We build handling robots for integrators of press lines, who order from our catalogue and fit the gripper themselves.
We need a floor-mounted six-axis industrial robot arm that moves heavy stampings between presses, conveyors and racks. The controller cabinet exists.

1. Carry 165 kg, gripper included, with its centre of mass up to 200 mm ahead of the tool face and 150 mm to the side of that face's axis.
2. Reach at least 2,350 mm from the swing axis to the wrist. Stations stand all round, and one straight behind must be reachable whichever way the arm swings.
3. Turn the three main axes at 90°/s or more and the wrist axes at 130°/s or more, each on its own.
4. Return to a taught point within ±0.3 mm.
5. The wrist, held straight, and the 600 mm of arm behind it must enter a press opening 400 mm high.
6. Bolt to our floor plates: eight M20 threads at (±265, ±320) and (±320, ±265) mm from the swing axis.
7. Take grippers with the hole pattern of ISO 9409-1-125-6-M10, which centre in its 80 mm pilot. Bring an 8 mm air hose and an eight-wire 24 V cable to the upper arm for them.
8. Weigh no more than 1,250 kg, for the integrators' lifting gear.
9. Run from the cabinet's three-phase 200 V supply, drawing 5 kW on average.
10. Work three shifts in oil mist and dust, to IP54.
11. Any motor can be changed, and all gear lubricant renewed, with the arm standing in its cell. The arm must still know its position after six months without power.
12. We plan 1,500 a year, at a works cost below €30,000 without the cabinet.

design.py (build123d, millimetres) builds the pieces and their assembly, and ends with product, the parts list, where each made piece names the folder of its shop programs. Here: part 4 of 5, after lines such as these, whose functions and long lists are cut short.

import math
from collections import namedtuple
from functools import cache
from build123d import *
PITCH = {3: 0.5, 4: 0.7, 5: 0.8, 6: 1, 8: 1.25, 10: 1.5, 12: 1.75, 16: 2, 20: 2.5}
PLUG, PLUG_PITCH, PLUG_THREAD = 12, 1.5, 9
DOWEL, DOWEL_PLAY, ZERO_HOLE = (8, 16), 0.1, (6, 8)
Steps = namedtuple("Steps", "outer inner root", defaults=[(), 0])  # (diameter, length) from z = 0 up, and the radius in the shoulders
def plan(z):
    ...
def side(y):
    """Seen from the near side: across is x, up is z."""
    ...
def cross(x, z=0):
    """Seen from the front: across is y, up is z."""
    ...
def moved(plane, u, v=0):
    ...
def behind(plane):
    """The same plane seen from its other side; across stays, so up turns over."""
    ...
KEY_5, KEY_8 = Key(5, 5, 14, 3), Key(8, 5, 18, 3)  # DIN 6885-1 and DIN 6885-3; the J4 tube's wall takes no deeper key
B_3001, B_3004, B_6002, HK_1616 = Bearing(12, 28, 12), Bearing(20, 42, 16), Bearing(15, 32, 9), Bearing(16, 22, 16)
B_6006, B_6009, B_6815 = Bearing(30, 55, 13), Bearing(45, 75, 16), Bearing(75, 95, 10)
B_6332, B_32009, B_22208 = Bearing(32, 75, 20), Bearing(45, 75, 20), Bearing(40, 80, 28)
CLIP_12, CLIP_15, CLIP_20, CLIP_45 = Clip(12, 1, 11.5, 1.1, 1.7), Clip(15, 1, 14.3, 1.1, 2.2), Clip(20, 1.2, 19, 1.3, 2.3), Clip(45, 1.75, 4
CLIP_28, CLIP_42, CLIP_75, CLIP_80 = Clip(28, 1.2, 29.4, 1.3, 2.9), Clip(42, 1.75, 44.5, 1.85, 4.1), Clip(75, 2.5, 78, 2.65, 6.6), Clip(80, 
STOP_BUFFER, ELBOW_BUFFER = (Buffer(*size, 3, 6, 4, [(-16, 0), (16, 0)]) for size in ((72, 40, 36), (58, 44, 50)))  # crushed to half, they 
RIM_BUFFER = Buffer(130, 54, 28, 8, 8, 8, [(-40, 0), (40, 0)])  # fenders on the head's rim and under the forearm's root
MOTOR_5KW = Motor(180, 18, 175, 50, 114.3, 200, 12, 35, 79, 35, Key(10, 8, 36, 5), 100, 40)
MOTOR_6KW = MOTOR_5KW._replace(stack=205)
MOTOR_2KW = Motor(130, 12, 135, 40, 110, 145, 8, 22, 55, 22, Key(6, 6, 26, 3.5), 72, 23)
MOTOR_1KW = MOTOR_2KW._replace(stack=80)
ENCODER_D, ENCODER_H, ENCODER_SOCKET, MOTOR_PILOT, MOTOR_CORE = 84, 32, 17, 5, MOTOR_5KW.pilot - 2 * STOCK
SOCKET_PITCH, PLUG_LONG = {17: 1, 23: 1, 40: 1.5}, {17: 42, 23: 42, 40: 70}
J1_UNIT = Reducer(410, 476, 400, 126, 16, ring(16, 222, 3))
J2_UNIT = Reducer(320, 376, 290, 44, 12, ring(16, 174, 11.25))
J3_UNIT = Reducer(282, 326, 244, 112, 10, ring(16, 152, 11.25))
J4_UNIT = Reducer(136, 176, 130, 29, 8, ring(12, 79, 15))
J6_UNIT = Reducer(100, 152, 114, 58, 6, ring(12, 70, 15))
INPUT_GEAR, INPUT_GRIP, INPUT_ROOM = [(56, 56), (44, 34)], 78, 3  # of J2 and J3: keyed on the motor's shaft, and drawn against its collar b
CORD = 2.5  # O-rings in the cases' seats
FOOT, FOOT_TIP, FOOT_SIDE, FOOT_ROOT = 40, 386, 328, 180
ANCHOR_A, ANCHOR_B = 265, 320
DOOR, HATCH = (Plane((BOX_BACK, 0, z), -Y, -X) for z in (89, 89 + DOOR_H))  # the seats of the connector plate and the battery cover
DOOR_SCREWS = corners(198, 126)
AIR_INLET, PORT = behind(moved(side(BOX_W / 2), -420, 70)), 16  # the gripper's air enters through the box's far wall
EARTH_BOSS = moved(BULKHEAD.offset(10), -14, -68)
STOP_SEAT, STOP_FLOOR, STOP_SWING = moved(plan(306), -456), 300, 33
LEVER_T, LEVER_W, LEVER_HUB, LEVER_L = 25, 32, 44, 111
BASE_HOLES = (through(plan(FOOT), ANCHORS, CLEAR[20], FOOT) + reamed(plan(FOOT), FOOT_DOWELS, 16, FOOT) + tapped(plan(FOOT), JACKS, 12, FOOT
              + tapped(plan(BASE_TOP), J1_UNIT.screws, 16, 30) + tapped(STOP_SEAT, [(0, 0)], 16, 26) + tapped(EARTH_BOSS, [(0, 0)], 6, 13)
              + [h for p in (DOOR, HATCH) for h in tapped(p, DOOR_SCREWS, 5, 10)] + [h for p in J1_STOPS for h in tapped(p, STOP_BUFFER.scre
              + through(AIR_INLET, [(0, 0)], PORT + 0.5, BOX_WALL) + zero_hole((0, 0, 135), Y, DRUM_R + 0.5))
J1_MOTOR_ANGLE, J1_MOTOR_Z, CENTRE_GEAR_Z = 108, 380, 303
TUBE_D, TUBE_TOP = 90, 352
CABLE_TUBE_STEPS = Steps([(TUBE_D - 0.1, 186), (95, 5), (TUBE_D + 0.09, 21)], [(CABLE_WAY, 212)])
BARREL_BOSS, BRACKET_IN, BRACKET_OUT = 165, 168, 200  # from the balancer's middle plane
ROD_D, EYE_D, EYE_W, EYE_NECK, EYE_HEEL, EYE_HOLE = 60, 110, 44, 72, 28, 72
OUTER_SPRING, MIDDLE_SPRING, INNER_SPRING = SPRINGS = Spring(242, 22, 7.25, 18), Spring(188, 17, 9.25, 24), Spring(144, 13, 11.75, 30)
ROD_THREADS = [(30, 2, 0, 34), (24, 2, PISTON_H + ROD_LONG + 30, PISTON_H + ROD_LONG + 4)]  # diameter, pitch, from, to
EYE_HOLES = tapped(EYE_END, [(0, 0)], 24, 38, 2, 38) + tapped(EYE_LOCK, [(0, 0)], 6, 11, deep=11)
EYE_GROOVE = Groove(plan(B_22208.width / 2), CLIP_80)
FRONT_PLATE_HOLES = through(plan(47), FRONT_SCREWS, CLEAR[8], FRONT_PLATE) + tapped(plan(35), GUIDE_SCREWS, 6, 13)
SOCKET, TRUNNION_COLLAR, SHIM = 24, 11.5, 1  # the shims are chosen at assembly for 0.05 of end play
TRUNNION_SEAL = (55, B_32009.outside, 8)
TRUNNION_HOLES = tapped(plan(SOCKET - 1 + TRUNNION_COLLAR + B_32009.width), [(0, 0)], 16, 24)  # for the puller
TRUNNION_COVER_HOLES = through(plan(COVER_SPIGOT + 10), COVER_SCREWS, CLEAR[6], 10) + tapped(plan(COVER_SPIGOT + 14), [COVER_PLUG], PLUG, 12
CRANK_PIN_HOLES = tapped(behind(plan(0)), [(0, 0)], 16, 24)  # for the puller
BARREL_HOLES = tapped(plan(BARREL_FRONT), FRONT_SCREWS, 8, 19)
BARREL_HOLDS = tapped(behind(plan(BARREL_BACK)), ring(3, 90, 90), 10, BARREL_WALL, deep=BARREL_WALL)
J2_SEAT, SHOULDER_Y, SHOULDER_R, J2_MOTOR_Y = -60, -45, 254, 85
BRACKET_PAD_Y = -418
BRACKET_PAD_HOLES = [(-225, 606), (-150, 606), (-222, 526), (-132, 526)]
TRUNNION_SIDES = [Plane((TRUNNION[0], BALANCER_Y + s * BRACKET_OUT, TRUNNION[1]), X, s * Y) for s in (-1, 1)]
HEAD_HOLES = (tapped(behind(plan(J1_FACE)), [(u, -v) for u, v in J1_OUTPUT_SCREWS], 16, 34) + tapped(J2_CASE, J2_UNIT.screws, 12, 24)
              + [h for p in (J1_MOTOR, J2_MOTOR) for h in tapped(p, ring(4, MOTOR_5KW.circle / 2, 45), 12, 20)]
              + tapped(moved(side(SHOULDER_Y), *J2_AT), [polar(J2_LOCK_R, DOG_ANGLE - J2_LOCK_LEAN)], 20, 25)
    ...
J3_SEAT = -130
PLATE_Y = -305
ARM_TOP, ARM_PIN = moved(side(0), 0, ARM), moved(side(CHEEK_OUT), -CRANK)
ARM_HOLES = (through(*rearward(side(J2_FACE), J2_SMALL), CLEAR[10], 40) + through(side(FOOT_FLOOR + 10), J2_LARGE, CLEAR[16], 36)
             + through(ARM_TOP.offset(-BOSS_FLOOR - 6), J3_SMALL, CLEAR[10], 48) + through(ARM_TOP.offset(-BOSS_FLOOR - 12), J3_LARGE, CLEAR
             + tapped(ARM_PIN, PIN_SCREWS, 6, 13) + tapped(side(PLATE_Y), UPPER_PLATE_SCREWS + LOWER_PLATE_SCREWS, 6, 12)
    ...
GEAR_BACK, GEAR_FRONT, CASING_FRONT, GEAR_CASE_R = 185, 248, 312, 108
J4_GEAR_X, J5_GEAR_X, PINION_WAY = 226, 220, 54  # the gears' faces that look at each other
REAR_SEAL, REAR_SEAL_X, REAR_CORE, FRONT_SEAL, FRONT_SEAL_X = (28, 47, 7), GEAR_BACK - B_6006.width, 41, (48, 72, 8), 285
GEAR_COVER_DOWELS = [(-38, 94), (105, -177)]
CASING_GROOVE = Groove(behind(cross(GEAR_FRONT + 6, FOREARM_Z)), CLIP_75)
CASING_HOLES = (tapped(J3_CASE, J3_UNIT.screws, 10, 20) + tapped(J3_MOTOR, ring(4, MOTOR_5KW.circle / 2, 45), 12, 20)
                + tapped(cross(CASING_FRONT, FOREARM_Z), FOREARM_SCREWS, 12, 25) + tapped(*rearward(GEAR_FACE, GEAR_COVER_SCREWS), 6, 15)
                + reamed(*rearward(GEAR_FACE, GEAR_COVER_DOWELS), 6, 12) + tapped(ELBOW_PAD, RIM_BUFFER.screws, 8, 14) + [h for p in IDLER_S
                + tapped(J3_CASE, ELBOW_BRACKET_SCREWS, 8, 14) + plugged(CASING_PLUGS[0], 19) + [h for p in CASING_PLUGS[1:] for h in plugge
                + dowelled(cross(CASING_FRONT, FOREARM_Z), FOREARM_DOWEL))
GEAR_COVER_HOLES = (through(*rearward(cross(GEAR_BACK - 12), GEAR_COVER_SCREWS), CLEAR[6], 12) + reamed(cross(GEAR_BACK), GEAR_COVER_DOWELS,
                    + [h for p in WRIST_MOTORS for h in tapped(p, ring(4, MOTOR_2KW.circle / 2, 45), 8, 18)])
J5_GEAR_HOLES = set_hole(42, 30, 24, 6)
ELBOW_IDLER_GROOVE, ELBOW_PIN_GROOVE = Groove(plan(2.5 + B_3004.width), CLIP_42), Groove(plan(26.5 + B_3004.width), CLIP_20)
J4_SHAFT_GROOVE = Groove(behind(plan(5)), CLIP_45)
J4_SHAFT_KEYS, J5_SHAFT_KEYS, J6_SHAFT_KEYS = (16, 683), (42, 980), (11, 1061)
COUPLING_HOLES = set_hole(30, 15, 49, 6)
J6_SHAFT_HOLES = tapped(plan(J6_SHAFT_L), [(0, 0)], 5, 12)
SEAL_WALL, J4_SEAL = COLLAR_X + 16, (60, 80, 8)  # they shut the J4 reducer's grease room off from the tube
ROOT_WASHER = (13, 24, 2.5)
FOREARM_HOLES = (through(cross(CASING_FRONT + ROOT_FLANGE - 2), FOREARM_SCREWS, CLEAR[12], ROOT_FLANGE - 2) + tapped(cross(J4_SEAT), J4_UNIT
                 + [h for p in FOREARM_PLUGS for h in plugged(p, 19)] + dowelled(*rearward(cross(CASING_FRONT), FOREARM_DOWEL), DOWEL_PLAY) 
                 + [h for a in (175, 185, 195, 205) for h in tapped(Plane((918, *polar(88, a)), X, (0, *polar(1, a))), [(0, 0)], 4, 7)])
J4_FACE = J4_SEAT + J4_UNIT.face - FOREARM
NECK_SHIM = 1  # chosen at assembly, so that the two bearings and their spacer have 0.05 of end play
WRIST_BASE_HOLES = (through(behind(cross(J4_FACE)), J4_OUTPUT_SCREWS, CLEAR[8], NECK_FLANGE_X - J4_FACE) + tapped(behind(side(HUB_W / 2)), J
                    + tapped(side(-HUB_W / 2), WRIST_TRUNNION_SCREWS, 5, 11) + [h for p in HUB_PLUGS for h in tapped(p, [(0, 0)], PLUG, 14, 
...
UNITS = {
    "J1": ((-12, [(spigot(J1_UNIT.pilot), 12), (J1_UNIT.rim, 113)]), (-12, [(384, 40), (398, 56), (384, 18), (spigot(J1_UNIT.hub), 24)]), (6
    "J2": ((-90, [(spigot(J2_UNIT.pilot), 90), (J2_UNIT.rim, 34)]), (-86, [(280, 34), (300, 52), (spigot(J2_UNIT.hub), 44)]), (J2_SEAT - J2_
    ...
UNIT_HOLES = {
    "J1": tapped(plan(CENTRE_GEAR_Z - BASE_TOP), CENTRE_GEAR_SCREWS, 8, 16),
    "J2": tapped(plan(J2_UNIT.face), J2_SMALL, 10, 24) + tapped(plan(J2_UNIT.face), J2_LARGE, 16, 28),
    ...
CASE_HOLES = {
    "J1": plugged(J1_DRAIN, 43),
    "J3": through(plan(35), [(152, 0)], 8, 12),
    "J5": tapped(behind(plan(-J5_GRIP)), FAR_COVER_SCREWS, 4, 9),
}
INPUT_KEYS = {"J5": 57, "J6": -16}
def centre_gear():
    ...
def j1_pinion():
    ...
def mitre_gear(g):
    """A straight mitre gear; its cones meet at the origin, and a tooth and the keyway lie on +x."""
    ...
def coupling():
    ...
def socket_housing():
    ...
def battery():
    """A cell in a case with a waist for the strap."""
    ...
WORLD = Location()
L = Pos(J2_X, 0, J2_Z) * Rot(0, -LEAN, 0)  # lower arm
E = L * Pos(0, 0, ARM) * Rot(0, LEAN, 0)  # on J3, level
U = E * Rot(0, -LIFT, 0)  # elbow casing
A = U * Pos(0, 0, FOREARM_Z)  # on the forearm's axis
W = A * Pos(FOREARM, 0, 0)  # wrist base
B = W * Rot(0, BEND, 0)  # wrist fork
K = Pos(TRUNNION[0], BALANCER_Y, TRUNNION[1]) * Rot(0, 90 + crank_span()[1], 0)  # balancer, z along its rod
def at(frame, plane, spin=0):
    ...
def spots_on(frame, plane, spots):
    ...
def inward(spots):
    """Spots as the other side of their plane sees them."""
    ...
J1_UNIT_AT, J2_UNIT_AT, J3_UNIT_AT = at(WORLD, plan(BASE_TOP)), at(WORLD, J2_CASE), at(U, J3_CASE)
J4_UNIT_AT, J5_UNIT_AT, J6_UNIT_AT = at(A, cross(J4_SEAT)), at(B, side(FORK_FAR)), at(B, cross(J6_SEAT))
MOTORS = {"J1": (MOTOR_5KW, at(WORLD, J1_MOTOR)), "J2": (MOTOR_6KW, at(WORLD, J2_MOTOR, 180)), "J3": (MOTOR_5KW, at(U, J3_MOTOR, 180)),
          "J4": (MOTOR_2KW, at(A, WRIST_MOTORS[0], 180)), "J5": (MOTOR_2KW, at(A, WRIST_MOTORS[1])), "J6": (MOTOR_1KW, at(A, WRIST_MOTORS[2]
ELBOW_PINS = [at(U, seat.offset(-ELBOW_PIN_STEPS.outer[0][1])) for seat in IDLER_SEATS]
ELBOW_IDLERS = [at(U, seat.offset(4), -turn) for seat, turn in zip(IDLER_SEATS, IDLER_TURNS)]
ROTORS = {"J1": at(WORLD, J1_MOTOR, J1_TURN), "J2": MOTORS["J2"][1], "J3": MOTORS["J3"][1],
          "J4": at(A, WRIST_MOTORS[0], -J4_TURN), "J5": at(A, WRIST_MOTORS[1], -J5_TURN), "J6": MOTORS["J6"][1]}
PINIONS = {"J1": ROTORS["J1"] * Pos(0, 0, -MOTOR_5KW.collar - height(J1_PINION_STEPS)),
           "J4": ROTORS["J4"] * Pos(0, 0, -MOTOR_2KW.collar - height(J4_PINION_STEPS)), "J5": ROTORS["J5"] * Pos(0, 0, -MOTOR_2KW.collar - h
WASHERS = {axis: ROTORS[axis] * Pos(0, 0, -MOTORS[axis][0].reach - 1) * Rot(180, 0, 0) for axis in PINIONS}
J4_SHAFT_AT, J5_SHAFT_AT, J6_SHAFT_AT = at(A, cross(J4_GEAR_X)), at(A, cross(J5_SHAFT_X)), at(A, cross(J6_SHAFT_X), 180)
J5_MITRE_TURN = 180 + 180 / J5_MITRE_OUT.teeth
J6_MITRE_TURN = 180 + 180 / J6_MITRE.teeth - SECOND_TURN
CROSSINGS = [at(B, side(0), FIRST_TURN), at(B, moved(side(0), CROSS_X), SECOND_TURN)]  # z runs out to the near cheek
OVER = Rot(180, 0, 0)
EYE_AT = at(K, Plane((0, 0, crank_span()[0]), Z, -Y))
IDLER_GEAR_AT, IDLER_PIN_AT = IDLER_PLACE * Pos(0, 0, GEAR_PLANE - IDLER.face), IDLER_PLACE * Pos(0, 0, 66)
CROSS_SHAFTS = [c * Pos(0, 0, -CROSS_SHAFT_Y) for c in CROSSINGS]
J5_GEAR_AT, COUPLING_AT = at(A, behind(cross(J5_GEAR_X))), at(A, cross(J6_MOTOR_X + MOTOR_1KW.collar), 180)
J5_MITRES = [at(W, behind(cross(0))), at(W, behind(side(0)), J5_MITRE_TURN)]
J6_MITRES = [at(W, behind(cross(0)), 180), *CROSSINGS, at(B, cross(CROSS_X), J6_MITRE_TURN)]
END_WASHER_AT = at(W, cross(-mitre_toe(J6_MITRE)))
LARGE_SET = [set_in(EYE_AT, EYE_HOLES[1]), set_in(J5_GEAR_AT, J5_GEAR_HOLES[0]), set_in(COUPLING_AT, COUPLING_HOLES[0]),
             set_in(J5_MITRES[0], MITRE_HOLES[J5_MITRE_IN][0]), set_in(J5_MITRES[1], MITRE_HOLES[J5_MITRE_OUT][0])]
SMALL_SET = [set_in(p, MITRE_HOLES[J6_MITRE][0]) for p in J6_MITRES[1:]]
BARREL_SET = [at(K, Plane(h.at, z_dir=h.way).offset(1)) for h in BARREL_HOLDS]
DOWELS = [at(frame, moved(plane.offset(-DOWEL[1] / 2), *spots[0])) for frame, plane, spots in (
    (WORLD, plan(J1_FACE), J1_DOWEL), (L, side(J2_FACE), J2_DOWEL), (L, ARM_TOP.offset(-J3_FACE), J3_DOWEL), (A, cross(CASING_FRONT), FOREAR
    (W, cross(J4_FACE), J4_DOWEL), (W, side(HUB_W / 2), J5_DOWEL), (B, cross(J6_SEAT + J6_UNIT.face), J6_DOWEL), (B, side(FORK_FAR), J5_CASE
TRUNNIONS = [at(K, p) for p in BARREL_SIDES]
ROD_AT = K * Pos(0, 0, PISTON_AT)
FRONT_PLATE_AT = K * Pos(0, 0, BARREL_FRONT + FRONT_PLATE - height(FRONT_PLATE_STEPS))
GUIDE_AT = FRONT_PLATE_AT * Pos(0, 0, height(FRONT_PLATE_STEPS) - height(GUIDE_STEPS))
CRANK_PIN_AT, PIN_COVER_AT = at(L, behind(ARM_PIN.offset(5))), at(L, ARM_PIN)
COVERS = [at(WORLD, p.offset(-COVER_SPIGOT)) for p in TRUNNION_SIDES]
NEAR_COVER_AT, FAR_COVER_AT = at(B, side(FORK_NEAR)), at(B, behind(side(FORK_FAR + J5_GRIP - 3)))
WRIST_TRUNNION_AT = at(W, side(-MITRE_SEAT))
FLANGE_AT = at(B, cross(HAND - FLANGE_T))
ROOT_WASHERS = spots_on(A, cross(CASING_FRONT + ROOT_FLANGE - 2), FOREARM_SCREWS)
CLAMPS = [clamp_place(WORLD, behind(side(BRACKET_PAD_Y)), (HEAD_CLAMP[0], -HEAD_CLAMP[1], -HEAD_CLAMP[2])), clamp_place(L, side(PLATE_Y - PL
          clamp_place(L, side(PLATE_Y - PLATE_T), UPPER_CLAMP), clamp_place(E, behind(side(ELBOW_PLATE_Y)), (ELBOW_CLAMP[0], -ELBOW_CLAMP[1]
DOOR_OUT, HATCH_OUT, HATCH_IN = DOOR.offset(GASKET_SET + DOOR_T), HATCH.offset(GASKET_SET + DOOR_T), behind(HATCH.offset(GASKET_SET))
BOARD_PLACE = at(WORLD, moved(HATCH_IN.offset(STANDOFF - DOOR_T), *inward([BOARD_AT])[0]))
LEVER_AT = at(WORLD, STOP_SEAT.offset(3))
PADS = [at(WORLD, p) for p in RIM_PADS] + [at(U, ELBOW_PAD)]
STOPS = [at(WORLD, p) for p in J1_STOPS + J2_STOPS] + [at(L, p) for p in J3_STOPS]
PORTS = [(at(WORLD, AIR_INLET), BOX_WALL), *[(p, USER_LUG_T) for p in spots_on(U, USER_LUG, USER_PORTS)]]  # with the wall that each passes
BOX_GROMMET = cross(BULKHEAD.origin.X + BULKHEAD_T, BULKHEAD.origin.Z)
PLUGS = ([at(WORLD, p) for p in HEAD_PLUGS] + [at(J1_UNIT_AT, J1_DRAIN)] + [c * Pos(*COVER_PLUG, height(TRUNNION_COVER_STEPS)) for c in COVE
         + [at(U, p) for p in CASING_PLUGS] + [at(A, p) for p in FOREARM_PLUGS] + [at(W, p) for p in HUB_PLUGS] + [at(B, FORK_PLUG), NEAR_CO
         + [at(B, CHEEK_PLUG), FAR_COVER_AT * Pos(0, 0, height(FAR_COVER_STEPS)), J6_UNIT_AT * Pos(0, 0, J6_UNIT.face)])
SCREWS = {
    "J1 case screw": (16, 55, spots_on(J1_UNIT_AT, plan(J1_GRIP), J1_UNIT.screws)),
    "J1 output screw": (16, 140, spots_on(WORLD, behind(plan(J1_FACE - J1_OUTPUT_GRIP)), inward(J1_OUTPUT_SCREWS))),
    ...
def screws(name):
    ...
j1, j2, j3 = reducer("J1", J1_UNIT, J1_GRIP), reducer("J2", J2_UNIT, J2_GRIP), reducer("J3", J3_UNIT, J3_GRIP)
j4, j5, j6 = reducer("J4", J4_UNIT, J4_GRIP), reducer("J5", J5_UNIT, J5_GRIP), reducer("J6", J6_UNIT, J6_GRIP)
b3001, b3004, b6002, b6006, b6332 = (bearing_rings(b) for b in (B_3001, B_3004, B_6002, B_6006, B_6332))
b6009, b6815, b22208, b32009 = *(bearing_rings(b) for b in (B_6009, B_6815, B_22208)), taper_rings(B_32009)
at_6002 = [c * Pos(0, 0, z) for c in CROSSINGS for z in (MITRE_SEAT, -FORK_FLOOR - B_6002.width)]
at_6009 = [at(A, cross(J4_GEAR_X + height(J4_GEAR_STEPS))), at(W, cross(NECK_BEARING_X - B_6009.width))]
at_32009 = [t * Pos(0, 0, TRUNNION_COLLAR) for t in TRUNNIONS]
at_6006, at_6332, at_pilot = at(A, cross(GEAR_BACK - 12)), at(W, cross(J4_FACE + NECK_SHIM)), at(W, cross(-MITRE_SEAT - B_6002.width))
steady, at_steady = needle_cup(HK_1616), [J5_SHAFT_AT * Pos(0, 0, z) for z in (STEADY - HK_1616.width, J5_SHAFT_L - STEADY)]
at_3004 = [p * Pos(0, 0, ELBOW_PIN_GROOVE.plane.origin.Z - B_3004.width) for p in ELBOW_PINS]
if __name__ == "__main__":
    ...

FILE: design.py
    at_3001, at_6815 = IDLER_PIN_AT * Pos(0, 0, IDLER_PIN_GROOVE.plane.origin.Z - B_3001.width), at(W, side(FORK_FLOOR + B_6815.width))
    at_22208 = EYE_AT * Pos(0, 0, -B_22208.width / 2)
    main, wrist, NESTED = ("J1", "J3"), ("J4", "J5"), ("Outer", "Middle", "Inner")
    rings = [unit * Pos(0, 0, z) for unit, z in ((J1_UNIT_AT, 1), (J2_UNIT_AT, 1), (J3_UNIT_AT, 1), (J4_UNIT_AT, 1), (J5_UNIT_AT, -1), (J6_UNIT_AT, 1))]
    sockets = [[at(place, motor_sockets(m)[k][0]) for m, place in MOTORS.values()] for k in (0, 1)]
    mitre, cross_shaft, wrist_gear, bush, elbow_pin = mitre_gear(J6_MITRE), make_cross_shaft(), make_wrist_gear(), make_rod_bush(), make_elbow_idler_pin()
    trunnion, cover, washer, clamp = make_trunnion(), make_trunnion_cover(), make_wrist_pinion_washer(), make_harness_clamp()
    key_5, key_8, dowel = key_stock(0, KEY_5, 0), key_stock(0, KEY_8, 0), turned(Steps([(6, 24)]))
    liner, stopper = turned(Steps([(LINER_D + 1, LINER_L)], [(SLEEVE_D, LINER_L)]), -LINER_L / 2), grease_plug()
    pad, stop, elbow_stop = (buffer_pad(b) for b in (RIM_BUFFER, STOP_BUFFER, ELBOW_BUFFER))
    main_plug, wrist_plug, encoder_plug = plug(MOTOR_5KW.socket), plug(MOTOR_2KW.socket), plug(ENCODER_SOCKET)
    housing, cell, ring_136, union, panel_nut = socket_housing(), battery(), o_ring(J4_UNIT.pilot), panel_port([(8, 12), (6, 8), (8, 10)]), hexagon(19, -PORT_NUT, PORT_NUT, PORT)
    stud_3, nut_3 = boss(plan(0), 3, 10), hexagon(5.5, 0, 4, 3)
    standoff, spacer, gasket, bung = boss(plan(0), 4.2, STANDOFF) - boss(plan(STANDOFF), 3, -6), flat_ring(5.3, SPACER_D, GASKET_SET), make_plate_gasket(), grommet()
    shim, mitre_shim, root_washer, joint_dowel = flat_ring(60, B_32009.outside - 0.2, SHIM), flat_ring(15.1, 21, MITRE_SHIM), flat_ring(*ROOT_WASHER), turned(Steps([DOWEL]))
    ring_15, ring_20, ring_42, set_4, set_6, set_10 = *(retaining_ring(c) for c in (CLIP_15, CLIP_20, CLIP_42)), *(set_screw(m) for m in (4, 6, 10))
    assembly = Compound(children=[
        make_base(),  # Base-1
        Pos(-ANCHOR_B, -ANCHOR_A, FOOT + 1) * anchor_bolt(),  # Anchor bolt-1
        at(WORLD, plan(FOOT - 2)) * Pos(-ANCHOR_B, -ANCHOR_A) * turned(Steps([(37, 3)], [(21, 3)])),  # Anchor washer-1
        at(WORLD, STOP_SEAT) * flat_ring(21, 37, 3),  # Lever washer-1
        LEVER_AT * make_stop_lever(),  # Stop lever-1
        LEVER_AT * Pos(0, 0, LEVER_T + 0.2) * flat_ring(20.1, 28, 1.8),  # Lever shim-1
        at(WORLD, STOP_SEAT) * shoulder_screw(),  # Lever pivot-1
        *[p * stop for p in STOPS[:4]],  # Stop buffer
        *[p * elbow_stop for p in STOPS[4:]],  # Elbow stop buffer
        *[at(WORLD, p.offset(GASKET_SET - GASKET_T)) * gasket for p in (DOOR, HATCH)],  # Plate gasket
        *[p * spacer for seat in (DOOR, HATCH) for p in spots_on(WORLD, seat, DOOR_SCREWS)],  # Gasket spacer
        at(WORLD, DOOR.offset(GASKET_SET)) * make_connector_plate(),  # Connector plate-1
        at(WORLD, HATCH.offset(GASKET_SET)) * make_battery_cover(),  # Battery cover-1
        *[at(WORLD, p) * bung for p in (BOX_GROMMET, plan(TUBE_TOP))],  # Cable grommet
        *[p * housing for p in spots_on(WORLD, DOOR_OUT, SOCKETS[:2])],  # Power socket
        at(WORLD, moved(DOOR_OUT, *SOCKETS[2])) * housing,  # Signal socket-1
        *[p * union for p, _ in PORTS[:2]],  # Air union
        PORTS[2][0] * panel_port([(7, 6), (3, 16), (10, 8)]),  # User socket-1
        *[p * Pos(0, 0, -wall) * panel_nut for p, wall in PORTS],  # Panel nut
        *[p * standoff for p in spots_on(BOARD_PLACE, plan(-STANDOFF), BOARD_SCREWS)],  # Standoff
        BOARD_PLACE * make_battery_board(),  # Battery board-1
        *[p * cell for p in spots_on(WORLD, HATCH_IN, inward([(BATTERY_AT[0] + s * BATTERY[0] / 2, BATTERY_AT[1]) for s in (-1, 1)]))],  # Battery pack
        at(WORLD, moved(HATCH_IN, BATTERY_AT[0] + STRAP_HALF - STRAP_FOOT - BATTERY[0] - 2, -BATTERY_AT[1])) * make_battery_strap(),  # Battery strap-1
        *[p * stud_3 for p in spots_on(WORLD, HATCH_IN.offset(-DOOR_T), inward(STRAP_STUDS))],  # Strap stud
        *[p * nut_3 for p in spots_on(WORLD, HATCH_IN.offset(STRAP_T), inward(STRAP_STUDS))],  # Strap nut
        at(WORLD, EARTH_BOSS) * flat_ring(6.4, 12, 1),  # Earth lug-1
        J1_UNIT_AT * j1[0],  # J1 reducer case-1
        J1_UNIT_AT * j1[1],  # J1 reducer output-1
        J1_UNIT_AT * j1[2],  # J1 reducer input-1
        rings[0] * o_ring(J1_UNIT.pilot),  # J1 O-ring-1
        J1_UNIT_AT * Pos(0, 0, -10) * lip_seal(TUBE_D, 110, 12),  # Cable tube seal-1

        Pos(0, 0, CENTRE_GEAR_Z) * centre_gear(),  # Centre gear-1
        make_head(),  # Head-1
        Pos(0, 0, TUBE_TOP - height(CABLE_TUBE_STEPS)) * make_cable_tube(),  # Cable tube-1
        Pos(0, 0, TUBE_TOP - height(CABLE_TUBE_STEPS)) * edge_ring(),  # Tube edge ring-1
        *[MOTORS[a][1] * stator(MOTOR_5KW) for a in main],  # Main motor stator
        *[ROTORS[a] * rotor(MOTOR_5KW) for a in main],  # Main motor rotor
        MOTORS["J2"][1] * stator(MOTOR_6KW),  # J2 motor stator-1
        ROTORS["J2"] * rotor(MOTOR_6KW),  # J2 motor rotor-1
        PINIONS["J1"] * j1_pinion(),  # J1 pinion-1
        WASHERS["J1"] * make_j1_pinion_washer(),  # J1 pinion washer-1
        J2_UNIT_AT * j2[0],  # J2 reducer case-1
        at(L, side(J2_SEAT)) * j2[1],  # J2 reducer output-1
        J2_UNIT_AT * Rot(0, 0, 180) * j2[2],  # J2 reducer input-1
        rings[1] * o_ring(J2_UNIT.pilot),  # J2 O-ring-1
        *[p * pad for p in PADS],  # Buffer pad
        L * make_lower_arm(),  # Lower arm-1
        K * make_balancer_barrel(),  # Balancer barrel-1
        *[p * set_10 for p in BARREL_SET],  # Barrel plug, thread lock
        FRONT_PLATE_AT * make_front_plate(),  # Front plate-1
        GUIDE_AT * make_rod_guide(),  # Rod guide-1
        *[GUIDE_AT * Pos(0, 0, z) * bush for z in (0, 127)],  # Rod bush
        GUIDE_AT * Pos(0, 0, 167) * lip_seal(ROD_D, 70, 8),  # Rod wiper-1
        ROD_AT * make_balancer_rod(),  # Balancer rod-1
        ROD_AT * make_piston(),  # Piston-1
        ROD_AT * Pos(0, 0, 2) * hexagon(46, 0, 30, 30),  # Piston nut-1
        ROD_AT * Pos(0, 0, OUTER_SPRING.seat) * make_outer_spring(),  # Outer spring-1
        ROD_AT * Pos(0, 0, MIDDLE_SPRING.seat) * make_middle_spring(),  # Middle spring-1
        ROD_AT * Pos(0, 0, INNER_SPRING.seat) * make_inner_spring(),  # Inner spring-1
        EYE_AT * make_rod_eye(),  # Rod eye-1
        at_22208 * b22208[0],  # Eye bearing inner ring-1
        at_22208 * b22208[1],  # Eye bearing outer ring-1
        at(EYE_AT, EYE_GROOVE.plane) * retaining_ring(CLIP_80),  # Eye circlip-1
        CRANK_PIN_AT * make_crank_pin(),  # Crank pin-1
        PIN_COVER_AT * make_crank_pin_cover(),  # Crank pin cover-1
        *[t * Pos(0, 0, 1 - SOCKET) * trunnion for t in TRUNNIONS],  # Trunnion
        *[at(WORLD, p.offset(BRACKET_IN - BRACKET_OUT)) * lip_seal(*TRUNNION_SEAL) for p in TRUNNION_SIDES],  # Trunnion seal
        *[p * b32009[0] for p in at_32009],  # Trunnion bearing inner ring
        *[p * b32009[1] for p in at_32009],  # Trunnion bearing outer ring
        *[p * Pos(0, 0, B_32009.width) * shim for p in at_32009],  # Trunnion shim
        *[p * cover for p in COVERS],  # Trunnion cover
        J3_UNIT_AT * j3[0],  # J3 reducer case-1
        at(L, ARM_TOP.offset(-J3_SEAT)) * j3[1],  # J3 reducer output-1
        J3_UNIT_AT * Rot(0, 0, 180) * j3[2],  # J3 reducer input-1
        rings[2] * o_ring(J3_UNIT.pilot),  # J3 O-ring-1
        U * make_elbow_casing(),  # Elbow casing-1
        A * make_gear_cover(),  # Gear cover-1
        *[p * dowel for p in spots_on(A, cross(GEAR_BACK - 12.5), GEAR_COVER_DOWELS)],  # Gear cover dowel
        *[MOTORS[a][1] * stator(MOTOR_2KW) for a in wrist],  # Wrist motor stator
        *[ROTORS[a] * rotor(MOTOR_2KW) for a in wrist],  # Wrist motor rotor
        MOTORS["J6"][1] * stator(MOTOR_1KW),  # J6 motor stator-1
        ROTORS["J6"] * rotor(MOTOR_1KW),  # J6 motor rotor-1
        *[p * main_plug for p in sockets[0][:3]],  # Main power plug
        *[p * wrist_plug for p in sockets[0][3:]],  # Wrist power plug
        *[p * encoder_plug for p in sockets[1]],  # Encoder plug
        PINIONS["J4"] * make_j4_pinion(),  # J4 pinion-1
        PINIONS["J5"] * make_j5_pinion(),  # J5 pinion-1
        *[WASHERS[a] * washer for a in wrist],  # Wrist pinion washer
        COUPLING_AT * coupling(),  # J6 coupling-1
        J4_SHAFT_AT * make_j4_gear(),  # J4 gear-1
        J5_GEAR_AT * make_j5_gear(),  # J5 gear-1
        at(A, cross(J5_GEAR_X)) * v_ring(B_6332.bore, J4_GEAR_X - J5_GEAR_X),  # V-ring seal-1
        ELBOW_IDLERS[0] * make_j4_idler(),  # J4 idler-1
        ELBOW_IDLERS[1] * make_j5_idler(),  # J5 idler-1
        *[at(p, ELBOW_IDLER_GROOVE.plane) * ring_42 for p in ELBOW_IDLERS],  # Elbow idler circlip
        *[p * elbow_pin for p in ELBOW_PINS],  # Elbow idler pin
        *[at(p, ELBOW_PIN_GROOVE.plane) * ring_20 for p in ELBOW_PINS],  # Elbow pin circlip
        *[p * b3004[0] for p in at_3004],  # Elbow idler bearing inner ring
        *[p * b3004[1] for p in at_3004],  # Elbow idler bearing outer ring
        J4_SHAFT_AT * make_j4_shaft(),  # J4 shaft-1
        J5_SHAFT_AT * make_j5_shaft(),  # J5 shaft-1
        J6_SHAFT_AT * make_j6_shaft(),  # J6 shaft-1
        *[p * steady for p in at_steady],  # Steady bearing
        at(J4_SHAFT_AT, J4_SHAFT_GROOVE.plane) * retaining_ring(CLIP_45),  # J4 gear circlip-1
        at(U, CASING_GROOVE.plane) * retaining_ring(CLIP_75),  # Casing circlip-1
        at_pilot * OVER * flat_ring(*PILOT_WASHER),  # Pilot washer-1
        *[p * Pos(d / 2, 0, z) * key_8 for p, d, keys in ((J4_SHAFT_AT, 45, J4_SHAFT_KEYS), (J5_SHAFT_AT, 30, J5_SHAFT_KEYS)) for z in keys],  # Wide key
        *[p * Pos(7.5, 0, z) * key_5 for p, keys in ((J6_SHAFT_AT, J6_SHAFT_KEYS), *((c, CROSS_SHAFT_KEYS) for c in CROSS_SHAFTS)) for z in keys],  # Square key
        J6_UNIT_AT * Rot(0, 0, J6_MITRE_TURN) * Pos(7.5, 0, INPUT_KEYS["J6"]) * key_5,  # Square key-7
        at(W, side(FORK_FAR), -J5_MITRE_TURN) * key_stock(J5_MITRE_OUT.bore, J5_MITRE_OUT.key, INPUT_KEYS["J5"]),  # J5 input key-1
        *[p * b6009[0] for p in at_6009],  # Shaft bearing inner ring
        *[p * b6009[1] for p in at_6009],  # Shaft bearing outer ring
        at_6006 * b6006[0],  # Rear bearing inner ring-1
        at_6006 * b6006[1],  # Rear bearing outer ring-1
        at_pilot * b6002[0],  # Pilot bearing inner ring-1
        at_pilot * b6002[1],  # Pilot bearing outer ring-1
        A * make_forearm(),  # Forearm-1
        at(A, cross(SEAL_WALL - J4_SEAL[2])) * lip_seal(*J4_SEAL),  # J4 input seal-1
        at(A, cross(REAR_SEAL_X - REAR_SEAL[2])) * lip_seal(*REAR_SEAL),  # J5 shaft seal-1
        at(A, behind(cross(FRONT_SEAL_X))) * lip_seal(*FRONT_SEAL),  # J4 shaft seal-1
        *[p * root_washer for p in ROOT_WASHERS],  # Forearm washer
        *[p * joint_dowel for p in DOWELS],  # Joint dowel
        J4_UNIT_AT * j4[0],  # J4 reducer case-1
        J4_UNIT_AT * j4[1],  # J4 reducer output-1
        J4_UNIT_AT * j4[2],  # J4 reducer input-1
        *[p * ring_136 for p in rings[3:5]],  # Wrist O-ring
        W * make_wrist_base(),  # Wrist base-1
        at(W, cross(J4_FACE)) * flat_ring(60, B_6332.outside - 0.2, NECK_SHIM),  # Neck shim-1
        at_6332 * b6332[0],  # Neck bearing inner ring-1
        at_6332 * b6332[1],  # Neck bearing outer ring-1
        at_6332 * Pos(0, 0, B_6332.width) * make_neck_spacer(),  # Neck spacer-1
        J5_MITRES[0] * mitre_gear(J5_MITRE_IN),  # J5 mitre pinion-1
        J5_MITRES[1] * mitre_gear(J5_MITRE_OUT),  # J5 mitre gear-1
        *[p * mitre for p in J6_MITRES],  # J6 mitre gear
        J5_MITRES[0] * Pos(0, 0, J5_MITRE_IN.shoulder) * flat_ring(45.1, 55, MITRE_SHIM),  # J5 pinion shim-1
        J5_MITRES[1] * Pos(0, 0, J5_MITRE_OUT.back) * flat_ring(20.1, 28, MITRE_SHIM),  # J5 gear shim-1
        *[p * Pos(0, 0, J6_MITRE.back) * mitre_shim for p in J6_MITRES],  # J6 mitre shim
        END_WASHER_AT * flat_ring(5.5, 18, 2),  # Shaft end washer-1
        *[p * set_6 for p in LARGE_SET],  # Large set screw, thread lock
        *[p * set_4 for p in SMALL_SET],  # Small set screw, thread lock
        B * make_wrist_fork(),  # Wrist fork-1
        J5_UNIT_AT * j5[0],  # J5 reducer case-1
        at(W, side(FORK_FAR)) * j5[1],  # J5 reducer output-1
        at(W, side(FORK_FAR), -J5_MITRE_TURN) * j5[2],  # J5 reducer input-1
        FAR_COVER_AT * make_far_cheek_cover(),  # Far cheek cover-1
        WRIST_TRUNNION_AT * make_wrist_trunnion(),  # Wrist trunnion-1
        at_6815 * b6815[0],  # Fork bearing inner ring-1
        at_6815 * b6815[1],  # Fork bearing outer ring-1
        at(B, side(FORK_SEAL_Y)) * lip_seal(*FORK_SEAL),  # Fork seal-1
        at(B, moved(side(-MITRE_SEAT), CROSS_X)) * make_bearing_sleeve(),  # Bearing sleeve-1
        *[c * cross_shaft for c in CROSS_SHAFTS],  # Cross shaft
        *[at(c, CROSS_SHAFT_GROOVE.plane) * ring_15 for c in CROSS_SHAFTS],  # Cross shaft circlip
        *[p * b6002[0] for p in at_6002],  # Cross bearing inner ring
        *[p * b6002[1] for p in at_6002],  # Cross bearing outer ring
        *[c * Pos(0, 0, GEAR_PLANE) * OVER * wrist_gear for c in CROSSINGS],  # Wrist gear
        IDLER_GEAR_AT * make_idler_gear(),  # Idler gear-1
        at(IDLER_GEAR_AT, IDLER_GROOVE.plane) * retaining_ring(CLIP_28),  # Idler gear circlip-1
        IDLER_PIN_AT * make_idler_pin(),  # Idler pin-1
        at(IDLER_PIN_AT, IDLER_PIN_GROOVE.plane) * retaining_ring(CLIP_12),  # Idler pin circlip-1
        at_3001 * b3001[0],  # Idler bearing inner ring-1
        at_3001 * b3001[1],  # Idler bearing outer ring-1
        NEAR_COVER_AT * make_near_cheek_cover(),  # Near cheek cover-1
        J6_UNIT_AT * j6[0],  # J6 reducer case-1
        J6_UNIT_AT * j6[1],  # J6 reducer output-1
        J6_UNIT_AT * Rot(0, 0, J6_MITRE_TURN) * j6[2],  # J6 reducer input-1
        rings[5] * o_ring(J6_UNIT.pilot),  # J6 O-ring-1
        FLANGE_AT * make_tool_flange(),  # Tool flange-1
        at(WORLD, side(BRACKET_PAD_Y)) * make_head_bracket(),  # Head bracket-1
        at(L, side(PLATE_Y)) * make_lower_harness_plate(),  # Lower harness plate-1
        at(L, side(PLATE_Y)) * make_upper_harness_plate(),  # Upper harness plate-1
        at(E, side(ELBOW_PLATE_Y)) * make_elbow_bracket(),  # Elbow bracket-1
        *[c * Pos(CLAMP_HALF - CLAMP_FOOT - LINER_D / 2 - 4, 0, 0) * clamp for c in CLAMPS],  # Harness clamp
        *[c * Pos(0, 0, LINER_D / 2) * Rot(90, 0, 0) * liner for c in CLAMPS],  # Clamp liner
        *[p * stopper for p in PLUGS],  # Grease plug
        *[p * set_10 for p in spots_on(WORLD, side(BRACKET_PAD_Y), BRACKET_PAD_HOLES)],  # Pad plug, thread lock
        *screws("J1 case screw"),  # J1 case screw
        *screws("J1 output screw"),  # J1 output screw
        *screws("Centre gear screw"),  # Centre gear screw
        *screws("J1 pinion screw, thread lock"),  # J1 pinion screw, thread lock
        *screws("Input gear screw, thread lock"),  # Input gear screw, thread lock
        *screws("Main motor screw"),  # Main motor screw
        *screws("J2 case screw"),  # J2 case screw
        *screws("J2 small screw"),  # J2 small screw
        *screws("J2 large screw"),  # J2 large screw
        *screws("Front plate screw"),  # Front plate screw
        *screws("Rod guide screw, thread lock"),  # Rod guide screw, thread lock
        *screws("Trunnion cover screw, thread lock"),  # Trunnion cover screw, thread lock
        *screws("Crank pin screw"),  # Crank pin screw
        *screws("J3 case screw"),  # J3 case screw
        *screws("J3 small screw"),  # J3 small screw
        *screws("J3 large screw"),  # J3 large screw
        *screws("Gear cover screw"),  # Gear cover screw
        *screws("Wrist motor screw, thread lock"),  # Wrist motor screw, thread lock
        *screws("Wrist pinion screw, thread lock"),  # Wrist pinion screw, thread lock
        *screws("Forearm screw"),  # Forearm screw
        *screws("J4 case screw"),  # J4 case screw
        *screws("J4 output screw"),  # J4 output screw
        *screws("Shaft end screw, thread lock"),  # Shaft end screw, thread lock
        *screws("Wrist trunnion screw"),  # Wrist trunnion screw
        *screws("J5 case screw"),  # J5 case screw
        *screws("Far cover screw, thread lock"),  # Far cover screw, thread lock
        *screws("J5 output screw"),  # J5 output screw
        *screws("Near cover screw, thread lock"),  # Near cover screw, thread lock
        *screws("J6 case screw"),  # J6 case screw
        *screws("Tool flange screw"),  # Tool flange screw
        *screws("Bracket screw, thread lock"),  # Bracket screw, thread lock
        *screws("Harness plate screw, thread lock"),  # Harness plate screw, thread lock
        *screws("Clamp screw, thread lock"),  # Clamp screw, thread lock
        *screws("Buffer screw"),  # Buffer screw
        *screws("Blanking screw, thread lock"),  # Blanking screw, thread lock
        *screws("Stop screw, thread lock"),  # Stop screw, thread lock
        *screws("Back plate screw"),  # Back plate screw
        *screws("Socket screw, thread lock"),  # Socket screw, thread lock
        *screws("Board screw, thread lock"),  # Board screw, thread lock
        *screws("Earth screw"),  # Earth screw
    ])

    # ============================================================ product
    def some(name, *numbers):
        return [f"{name}-{n}" for n in numbers]

    def one(*names):
        return [f"{name}-1" for name in names]

    def every(*names):
        return [c for name in names for c in some(name, *range(1, len(SCREWS[name][2]) + 1))]

    def both(name, *numbers):
        return [f"{name} {ring} ring-{n}" for n in numbers or (1,) for ring in ("inner", "outer")]

    def unit(axis):
        return one(*(f"{axis} reducer {part}" for part in ("case", "output", "input")))

    def threads(holes):
        return [{"male": False, "d": h.tap, "pitch": h.pitch, "from": list(h.at), "to": list(h.at - h.way * h.thread)} for h in holes if h.tap]

    def thread(male, d, pitch, start, end):
        return {"male": male, "d": d, "pitch": pitch, "from": list(start), "to": list(end)}

    def made(name, material, finish, holes=(), **more):
        return {name: {"folder": name.lower().replace(" ", "_"), "material": material, "finish": finish, **({"threads": threads(holes)} if threads(holes) else {}), **more}}

    def bought(name, what, finish, material, grams=None, **more):
        return {name: {"bought": what, "finish": finish, "material": material, **({"grams": grams} if grams else {}), **more}}

    def bought_reducer(axis, what, kilos, finish):
        holes = UNIT_HOLES.get(axis, [])
        lists = [CASE_HOLES.get(axis, []), *([[], holes] if axis == "J1" else [holes, []])]
        gear = 1.1 / kilos if UNITS[axis][2][1] is INPUT_GEAR else 0.03
        return {f"{axis} reducer {part}": {"bought": what, "material": "steel", "finish": "steel" if part == "input" else finish, "grams": round(kilos * 1000 * share), "threads": threads(h)}
                for part, share, h in zip(("case", "output", "input"), (0.42, 0.58 - gear, gear), lists)}

    def bought_motor(name, what, m, kilos):
        sockets_of = [thread(True, d, SOCKET_PITCH[d], p.origin + p.z_dir * 12, p.origin) for p, d in motor_sockets(m)]
        return (bought(f"{name} stator", what, "black paint", "steel", kilos * 750, threads=sockets_of)
                | bought(f"{name} rotor", what, "steel", "steel", kilos * 250, threads=threads(rotor_holes(m))))

    def bought_bearing(name, what):
        return {f"{name} {ring} ring": {"bought": what, "finish": "steel", "material": "bearing steel 100Cr6"} for ring in ("inner", "outer")}

    def bought_circlip(name, clip):
        return bought(f"{name} circlip", f"circlip DIN {471 + (clip.groove > clip.d)} {clip.d} x {clip.t}", "blackened steel", "spring steel", flexible=True)

    def bought_shim(name, size, t):
        return bought(f"{name} shim", f"shim ring DIN 988 {size}, {t} or as measured at assembly", "steel", "spring steel")

    def bought_plug(name, what, d, grams):
        return bought(f"{name} plug", f"keyed M{d} {what}", "nickel", "brass", grams, threads=[thread(False, d, SOCKET_PITCH[d], (0, 0, 0), (0, 0, 12))])

    def bought_port(name, what):
        return bought(name, f"{what}, M{PORT} x 1.5", "nickel", "brass", threads=[thread(True, PORT, 1.5, (0, 0, 0), (0, 0, -PORT_SHANK))])

    IVORY, BLACK, URETHANE = "#f3efe0 paint", "black paint", "#e6dfae plastic"
    IRON, ALLOY, GEAR_STEEL, C45, TOUGH, SHEET = "ductile iron", "aluminium A356", "case-hardening steel 16MnCr5", "steel C45", "alloy steel 42CrMo4", "structural steel S355"
    pieces = {}

    for entry in [
        made("Base", IRON, IVORY, BASE_HOLES), made("Head", IRON, IVORY, HEAD_HOLES), made("Lower arm", IRON, IVORY, ARM_HOLES), made("Elbow casing", IRON, IVORY, CASING_HOLES),
        made("Balancer barrel", IRON, IVORY, BARREL_HOLES + BARREL_HOLDS), made("Wrist base", IRON, IVORY, WRIST_BASE_HOLES), made("Wrist fork", IRON, IVORY, FORK_HOLES),
        made("Forearm", ALLOY, IVORY, FOREARM_HOLES), made("Gear cover", ALLOY, IVORY, GEAR_COVER_HOLES), made("Near cheek cover", ALLOY, IVORY, NEAR_COVER_HOLES),
        made("Far cheek cover", "aluminium 6061-T6", IVORY, FAR_COVER_HOLES), made("Tool flange", C45, "steel", FLANGE_HOLES), made("Stop lever", SHEET, "blackened steel"),
        *[made(name, GEAR_STEEL, "steel") for name in ("J4 pinion", "J5 pinion", "J4 gear", "J4 idler", "J5 idler", "Wrist gear", "Idler gear")],
        made("J5 gear", GEAR_STEEL, "steel", J5_GEAR_HOLES), made("J6 shaft", "hardened shaft steel", "steel", J6_SHAFT_HOLES),
        *[made(name, C45, "steel") for name in ("J1 pinion washer", "Wrist pinion washer", "Cable tube", "J4 shaft", "J5 shaft", "Piston", "Wrist trunnion", "Bearing sleeve", "Neck spacer", "Idler pin", "Elbow idler pin")],
        made("Cross shaft", TOUGH, "steel"), made("Trunnion", TOUGH, "steel", TRUNNION_HOLES), made("Crank pin", TOUGH, "steel", CRANK_PIN_HOLES),
        made("Front plate", C45, "zinc steel", FRONT_PLATE_HOLES), made("Rod guide", C45, "zinc steel"), made("Rod bush", "phosphor bronze", "bronze"),
        made("Balancer rod", TOUGH, "chrome", threads=[thread(True, d, pitch, (0, 0, a), (0, 0, b)) for d, pitch, a, b in ROD_THREADS]),
        made("Rod eye", TOUGH, "blackened steel", EYE_HOLES), made("Crank pin cover", C45, IVORY), made("Trunnion cover", C45, IVORY, TRUNNION_COVER_HOLES),
        *[made(f"{name} spring", "spring steel", BLACK) for name in NESTED],
        made("Head bracket", SHEET, BLACK, sheet_holes(HEAD_BRACKET)), made("Elbow bracket", SHEET, BLACK, sheet_holes(ELBOW_BRACKET)),
        made("Upper harness plate", SHEET, BLACK, sheet_holes(UPPER_PLATE)), made("Lower harness plate", SHEET, BLACK, sheet_holes(LOWER_PLATE)),
        made("Connector plate", SHEET, IVORY, sheet_holes(CONNECTOR_PLATE)), made("Battery cover", SHEET, IVORY),
        made("Harness clamp", "steel DC01", "zinc steel"), made("Battery strap", "steel DC01", "zinc steel"),
        made("Plate gasket", "foam", "black rubber"), made("Battery board", "FR4", "green"),
        bought_reducer("J1", "hollow cycloidal reducer, size 400, 50:1, 3920 N m rated, with main bearings and seals", 105, IVORY),
        bought_reducer("J2", "cycloidal reducer, size 450, 201:1, 4410 N m rated, with main bearings and seals", 66, IVORY),
        bought_reducer("J3", "cycloidal reducer, size 500, 201:1, 4900 N m rated, with main bearings and seals", 57, IVORY),
        bought_reducer("J4", "hollow cycloidal reducer, size 80, 71:1, 784 N m rated, 1960 at start and stop, with main bearings and seals", 9, IVORY),
        bought_reducer("J5", "cycloidal reducer, size 80, 81:1, 784 N m rated, 1960 at start and stop, with main bearings and seals", 9, IVORY),
        bought_reducer("J6", "cycloidal reducer, size 40, 121:1, 392 N m rated, 980 at start and stop, with main bearings and seals", 6, IVORY),
        bought_motor("Main motor", "AC servo motor 200 V 5 kW, 24 N m rated, 75 N m peak, 4000 rpm, with absolute encoder and 24 V brake 42 N m", MOTOR_5KW, 24),
        bought_motor("J2 motor", "AC servo motor 200 V 6 kW, 28.6 N m rated, 86 N m peak, 4000 rpm, with absolute encoder and 24 V brake 42 N m", MOTOR_6KW, 28),
        bought_motor("Wrist motor", "AC servo motor 200 V 2 kW, 9.5 N m rated, 30 N m peak, 5000 rpm, with absolute encoder and 24 V brake 12 N m", MOTOR_2KW, 10),
        bought_motor("J6 motor", "AC servo motor 200 V 1.2 kW, 5.7 N m rated, 16 N m peak, 5000 rpm, with absolute encoder and 24 V brake 9 N m", MOTOR_1KW, 7),
        bought_bearing("Cross bearing", "BEARING 6002"), bought_bearing("Pilot bearing", "BEARING 6002"),
        bought_bearing("Idler bearing", "double-row angular contact ball bearing 3001-2RS, 12 x 28 x 12"),
        bought_bearing("Elbow idler bearing", "double-row angular contact ball bearing 3004-2RS, 20 x 42 x 16"),
        bought("Steady bearing", "sealed drawn cup needle roller bearing HK 1616-2RS, 16 x 22 x 16", "steel", "bearing steel 100Cr6"), bought_bearing("Neck bearing", "ball bearing 63/32-2RS, 32 x 75 x 20"),
        bought_bearing("Rear bearing", "ball bearing 6006-2RS, 30 x 55 x 13"), bought_bearing("Shaft bearing", "ball bearing 6009-2RS, 45 x 75 x 16"),
        bought_bearing("Fork bearing", "ball bearing 6815-2RS, 75 x 95 x 10"), bought_bearing("Trunnion bearing", "tapered roller bearing 32009, 45 x 75 x 20"),
        bought_bearing("Eye bearing", "sealed spherical roller bearing BS2-2208-2RS, 40 x 80 x 28"),
        # the J1 pair runs at 12 m/s and needs ground teeth, so it comes from the reducer's maker
        bought("Centre gear", "centre gear module 2.5, 100 teeth, case-hardened, teeth ground to ISO 1328 grade 5", "steel", GEAR_STEEL),
        bought("J1 pinion", "motor pinion module 2.5, 25 teeth, bore 35, case-hardened, teeth ground to ISO 1328 grade 5", "steel", GEAR_STEEL),
        # the shop has no bevel cutter, so a gear maker supplies the mitre gears with these hubs
        bought("J5 mitre pinion", "mitre gear module 2.5, 26 teeth, bore 30, case-hardened and ground", "steel", GEAR_STEEL, threads=threads(MITRE_HOLES[J5_MITRE_IN])),
        bought("J5 mitre gear", "mitre gear module 2.5, 26 teeth, bore 20, case-hardened and ground", "steel", GEAR_STEEL, threads=threads(MITRE_HOLES[J5_MITRE_OUT])),
        bought("J6 mitre gear", "mitre gear module 2, 20 teeth, bore 15, case-hardened and ground", "steel", GEAR_STEEL, threads=threads(MITRE_HOLES[J6_MITRE])),
        bought("J6 coupling", "keyed shaft coupling 22 to 15", "steel", "steel", threads=threads(COUPLING_HOLES)),
        bought("Wide key", "parallel key DIN 6885-3 8 x 5 x 18", "steel", C45), bought("J5 input key", "parallel key DIN 6885-1 6 x 6 x 18", "steel", C45),
        bought("Square key", "parallel key DIN 6885-1 5 x 5 x 14", "steel", C45), {"Gear cover dowel": {"bought": "ISO2338 6x24"}, "Joint dowel": {"bought": "ISO2338 8x16"}},
        *[{name: {"bought": f"ORING {unit_of.pilot + 6 - CORD}x{CORD}"}} for name, unit_of in (("J1 O-ring", J1_UNIT), ("J2 O-ring", J2_UNIT), ("J3 O-ring", J3_UNIT), ("Wrist O-ring", J4_UNIT), ("J6 O-ring", J6_UNIT))],
        bought("Cable tube seal", "shaft seal 90 x 110 x 12", "black rubber", "rubber NBR"), bought("Rod wiper", "wiper seal 60 x 70 x 8", "black rubber", "rubber NBR"),
        bought("Trunnion seal", "shaft seal 55 x 75 x 8", "black rubber", "rubber NBR"), bought("J4 input seal", "shaft seal 60 x 80 x 8", "black rubber", "rubber FKM"),
        bought("V-ring seal", "V-ring seal VA-32", "black rubber", "rubber FKM"), bought("Tube edge ring", "edge grommet for a hole of 80", "black rubber", "rubber NBR"),
        *[bought(f"{name} seal", "shaft seal {} x {} x {}".format(*size), "black rubber", "rubber FKM") for name, size in (("Fork", FORK_SEAL), ("J4 shaft", FRONT_SEAL), ("J5 shaft", REAR_SEAL))],
        bought("Piston nut", "all-metal lock nut DIN 980 M30 x 2, class 10", "steel", "steel", threads=[thread(False, 30, 2, (0, 0, 30), (0, 0, 0))]),
        bought_circlip("Eye", CLIP_80), bought_circlip("Casing", CLIP_75), bought_circlip("J4 gear", CLIP_45), bought_circlip("Cross shaft", CLIP_15),
        bought_circlip("Idler gear", CLIP_28), bought_circlip("Idler pin", CLIP_12), bought_circlip("Elbow idler", CLIP_42), bought_circlip("Elbow pin", CLIP_20),
        bought_shim("Trunnion", "60 x 75", SHIM), bought_shim("Neck", "60 x 75", NECK_SHIM), bought_shim("J5 pinion", "45 x 55", MITRE_SHIM),
        bought_shim("J5 gear", "20 x 28", MITRE_SHIM), bought_shim("J6 mitre", "15 x 21", MITRE_SHIM), bought("Pilot washer", "support washer DIN 988 S 15 x 21", "steel", "spring steel"),
        {"Large set screw, thread lock": {"bought": "ISO4026 M6x6"}, "Small set screw, thread lock": {"bought": "ISO4026 M4x4"}, "Lever washer": {"bought": "ISO7089 M20"}},
        {"Barrel plug, thread lock": {"bought": "ISO4026 M10x10"}, "Pad plug, thread lock": {"bought": "ISO4026 M10x10", "finish": IVORY}},
        {"Forearm washer": {"bought": "ISO7089 M12", "finish": IVORY}}, bought("Shaft end washer", "washer DIN 440 5.5 x 18 x 2", "steel", "steel"),
        bought("Lever shim", "shim ring DIN 988 20 x 28, 1.8 or as the plate's thickness asks", "steel", "spring steel"),
        bought("Lever pivot", "shoulder screw ISO 7379 20 x 30, M16, class 12.9", "blackened steel", TOUGH, threads=[thread(True, 16, PITCH[16], (0, 0, 0), (0, 0, -22))]),
        bought("Gasket spacer", "spacer sleeve 5.3 x 9 x 4", "zinc steel", "steel"), bought("Cable grommet", "split grommet for six cables and a hose, for a hole of 80", "black rubber", "rubber NBR"),
        bought("Grease plug", "square-head screw plug M12 x 1.5", "blackened steel", "steel", threads=[thread(True, PLUG, PLUG_PITCH, (0, 0, 0), (0, 0, -PLUG_THREAD))]),
        bought("Buffer pad", "urethane buffer pad 130 x 54 x 28 with steel inserts", URETHANE, "TPU"),
        *[bought(name, f"stop buffer {b.w} x {b.h} x {b.t}, urethane 95 Shore A bonded to a steel plate", URETHANE, "TPU") for name, b in (("Stop buffer", STOP_BUFFER), ("Elbow stop buffer", ELBOW_BUFFER))],
        bought("Clamp liner", "split rubber sleeve 54 x 63 x 76", "black rubber", "rubber NBR"),
        bought_plug("Main power", "motor plug, 6 poles, 630 V 75 A", MOTOR_5KW.socket, 400), bought_plug("Wrist power", "motor plug, 6 poles, 630 V 30 A", MOTOR_2KW.socket, 110),
        bought_plug("Encoder", "encoder plug, 8 poles", ENCODER_SOCKET, 50),
        bought("Power socket", "keyed modular bulkhead socket, size 16 B, four modules, 830 V 70 A", "grey paint", "aluminium", 380),
        bought("Signal socket", "keyed modular bulkhead socket, size 16 B, 48 signal poles", "grey paint", "aluminium", 320),
        bought_port("Air union", "push-in bulkhead union for 8 mm hose, 10 bar"), bought_port("User socket", "keyed panel socket, 8 poles, 30 V 2 A"),
        bought("Panel nut", f"lock nut M{PORT} x 1.5", "nickel", "brass", threads=[thread(False, PORT, 1.5, (0, 0, 0), (0, 0, -PORT_NUT))]),
        bought("Battery pack", "lithium primary pack 3.6 V 2.4 Ah with fuse, lead and keyed plug", "black plastic", "plastic", 30),
        bought("Earth lug", "ring terminal M6", "tin", "copper"), {"Strap stud": {"bought": "STUD M3x10"}, "Strap nut": {"bought": "ISO10511 M3"}},
        bought("Standoff", f"blind self-clinching standoff M3 x {STANDOFF}", "zinc steel", "steel", threads=[thread(False, 3, PITCH[3], (0, 0, STANDOFF), (0, 0, STANDOFF - 6))]),
        # eight M20 anchors hold the base; one is drawn, and that only down to the floor plate
        bought("Anchor bolt", "hexagon head screw M20, drawn down to the floor plate", "blackened steel", "steel", hosted=True, threads=[thread(True, 20, PITCH[20], (0, 0, 0), (0, 0, -FOOT - 1))]),
        {"Anchor washer": {"bought": "ISO7089 M20"}},
    ]:
        pieces |= entry
    painted = ("J1 case", "J2 small", "J2 large", "J3 case", "J3 small", "J3 large", "Trunnion cover", "Crank pin", "Forearm", "J4 case", "J4 output", "Near cover", "Far cover", "J5 case", "J6 case", "Blanking")
    pieces |= {name: {"bought": f"ISO4762 M{m}x{length}", "finish": IVORY if name.startswith(painted) else "zinc steel"} for name, (m, length, _) in SCREWS.items()}

    LARGE, SMALL, WRIST_MOTOR_SCREW, STOP_SCREW = "Large set screw, thread lock", "Small set screw, thread lock", "Wrist motor screw, thread lock", "Stop screw, thread lock"
    INPUT_SCREW, FAR_SCREW = "Input gear screw, thread lock", "Far cover screw, thread lock"
    bodies = {
        "base": one("Base"),
        "stop lever": one("Stop lever"),
        "head": one("Head", "J1 reducer output", "Cable tube", "Cable tube seal", "Tube edge ring", "J2 reducer case", "J2 O-ring", "Head bracket", "Harness clamp", "Clamp liner", "Joint dowel")
        + one("Main motor stator", "J2 motor stator") + some("Stop buffer", 3, 4) + some(STOP_SCREW, 5, 6, 7, 8) + some("Pad plug, thread lock", 1, 2, 3, 4) + every("Blanking screw, thread lock")
        + [c for name in ("Main power plug", "Encoder plug", "Trunnion seal", "Buffer pad", "Trunnion cover", "Trunnion bearing outer ring", "Trunnion shim", "Clamp screw, thread lock") for c in some(name, 1, 2)]
        + every("J1 output screw", "J2 case screw", "Trunnion cover screw, thread lock") + some("Main motor screw", *range(1, 9))
        + [c for name in ("Bracket screw, thread lock", "Buffer screw") for c in some(name, 1, 2, 3, 4)] + some("Grease plug", 1, 2, 4, 5) + ["Cable grommet-2"],
        "J1 centre gear": one("Centre gear", "J1 reducer input") + every("Centre gear screw"),
        "J1 rotor": one("Main motor rotor", "J1 pinion", "J1 pinion washer", "J1 pinion screw, thread lock"),
        "J2 rotor": one("J2 motor rotor", "J2 reducer input", INPUT_SCREW),
        "lower arm": one("Lower arm", "J2 reducer output", "J3 reducer output", "Crank pin", "Crank pin cover", "Eye bearing inner ring", "Lower harness plate", "Upper harness plate")
        + every("J2 small screw", "J2 large screw", "J3 small screw", "J3 large screw", "Crank pin screw", "Harness plate screw, thread lock")
        + some("Harness clamp", 2, 3) + some("Clamp liner", 2, 3) + some("Clamp screw, thread lock", 3, 4, 5, 6) + some("Grease plug", 6, 7)
        + some("Elbow stop buffer", 1, 2) + some(STOP_SCREW, 9, 10, 11, 12) + some("Joint dowel", 2, 3),
        "balancer": one("Balancer barrel", "Front plate", "Rod guide", "Rod wiper", "Outer spring", "Middle spring", "Inner spring") + every("Front plate screw", "Rod guide screw, thread lock")
        + [c for name in ("Rod bush", "Trunnion", "Trunnion bearing inner ring") for c in some(name, 1, 2)] + some("Barrel plug, thread lock", 1, 2, 3),
        "balancer rod": one("Balancer rod", "Piston", "Piston nut", "Rod eye", "Eye bearing outer ring", "Eye circlip", LARGE),
        "upper arm": one("Elbow casing", "J3 reducer case", "J3 O-ring", "Gear cover", "J6 motor stator", "Forearm", "J4 reducer case", "Wrist O-ring", "Elbow bracket",
                         "Shaft bearing outer ring", "Casing circlip", "Rear bearing outer ring", "J4 input seal", "J4 shaft seal", "J5 shaft seal", "User socket")
        + [c for name in ("Elbow idler pin", "Elbow pin circlip", "Elbow idler bearing inner ring") for c in some(name, 1, 2)]
        + some("Forearm washer", *range(1, 13)) + some("Panel nut", 2, 3) + ["Air union-2", "Joint dowel-4", "Main power plug-3"]
        + every("J3 case screw", "Gear cover screw", WRIST_MOTOR_SCREW, "Forearm screw", "J4 case screw") + some("Main motor screw", 9, 10, 11, 12)
        + some("Wrist motor stator", 1, 2) + some("Gear cover dowel", 1, 2) + some("Wrist power plug", 1, 2, 3) + some("Encoder plug", 3, 4, 5, 6) + some("Grease plug", 8, 9, 10, 11, 12)
        + some("Bracket screw, thread lock", 5, 6) + some("Buffer screw", 5, 6) + some("Clamp screw, thread lock", 7, 8) + ["Main motor stator-2", "Buffer pad-3", "Harness clamp-4", "Clamp liner-4"],
        "J3 rotor": ["Main motor rotor-2", "J3 reducer input-1", f"{INPUT_SCREW}-2"],
        "J4 rotor": one("Wrist motor rotor", "J4 pinion", "Wrist pinion washer", "Wrist pinion screw, thread lock"),
        **{f"{a} idler": [f"{a} idler-1", f"Elbow idler circlip-{n}", f"Elbow idler bearing outer ring-{n}"] for n, a in enumerate(wrist, 1)},
        "J4 shaft": one("J4 shaft", "J4 gear", "J4 gear circlip", "J4 reducer input", "Shaft bearing inner ring") + some("Wide key", 1, 2),
        "wrist base": one("Wrist base", "J4 reducer output", "J5 reducer output", "Neck spacer", "Neck shim", "Neck bearing outer ring", "Wrist trunnion", "Fork bearing inner ring") + some("Joint dowel", 5, 6)
        + every("J4 output screw", "J5 output screw", "Wrist trunnion screw") + ["Shaft bearing outer ring-2"] + some("Cross bearing outer ring", 1, 2) + some("Grease plug", 13, 14),
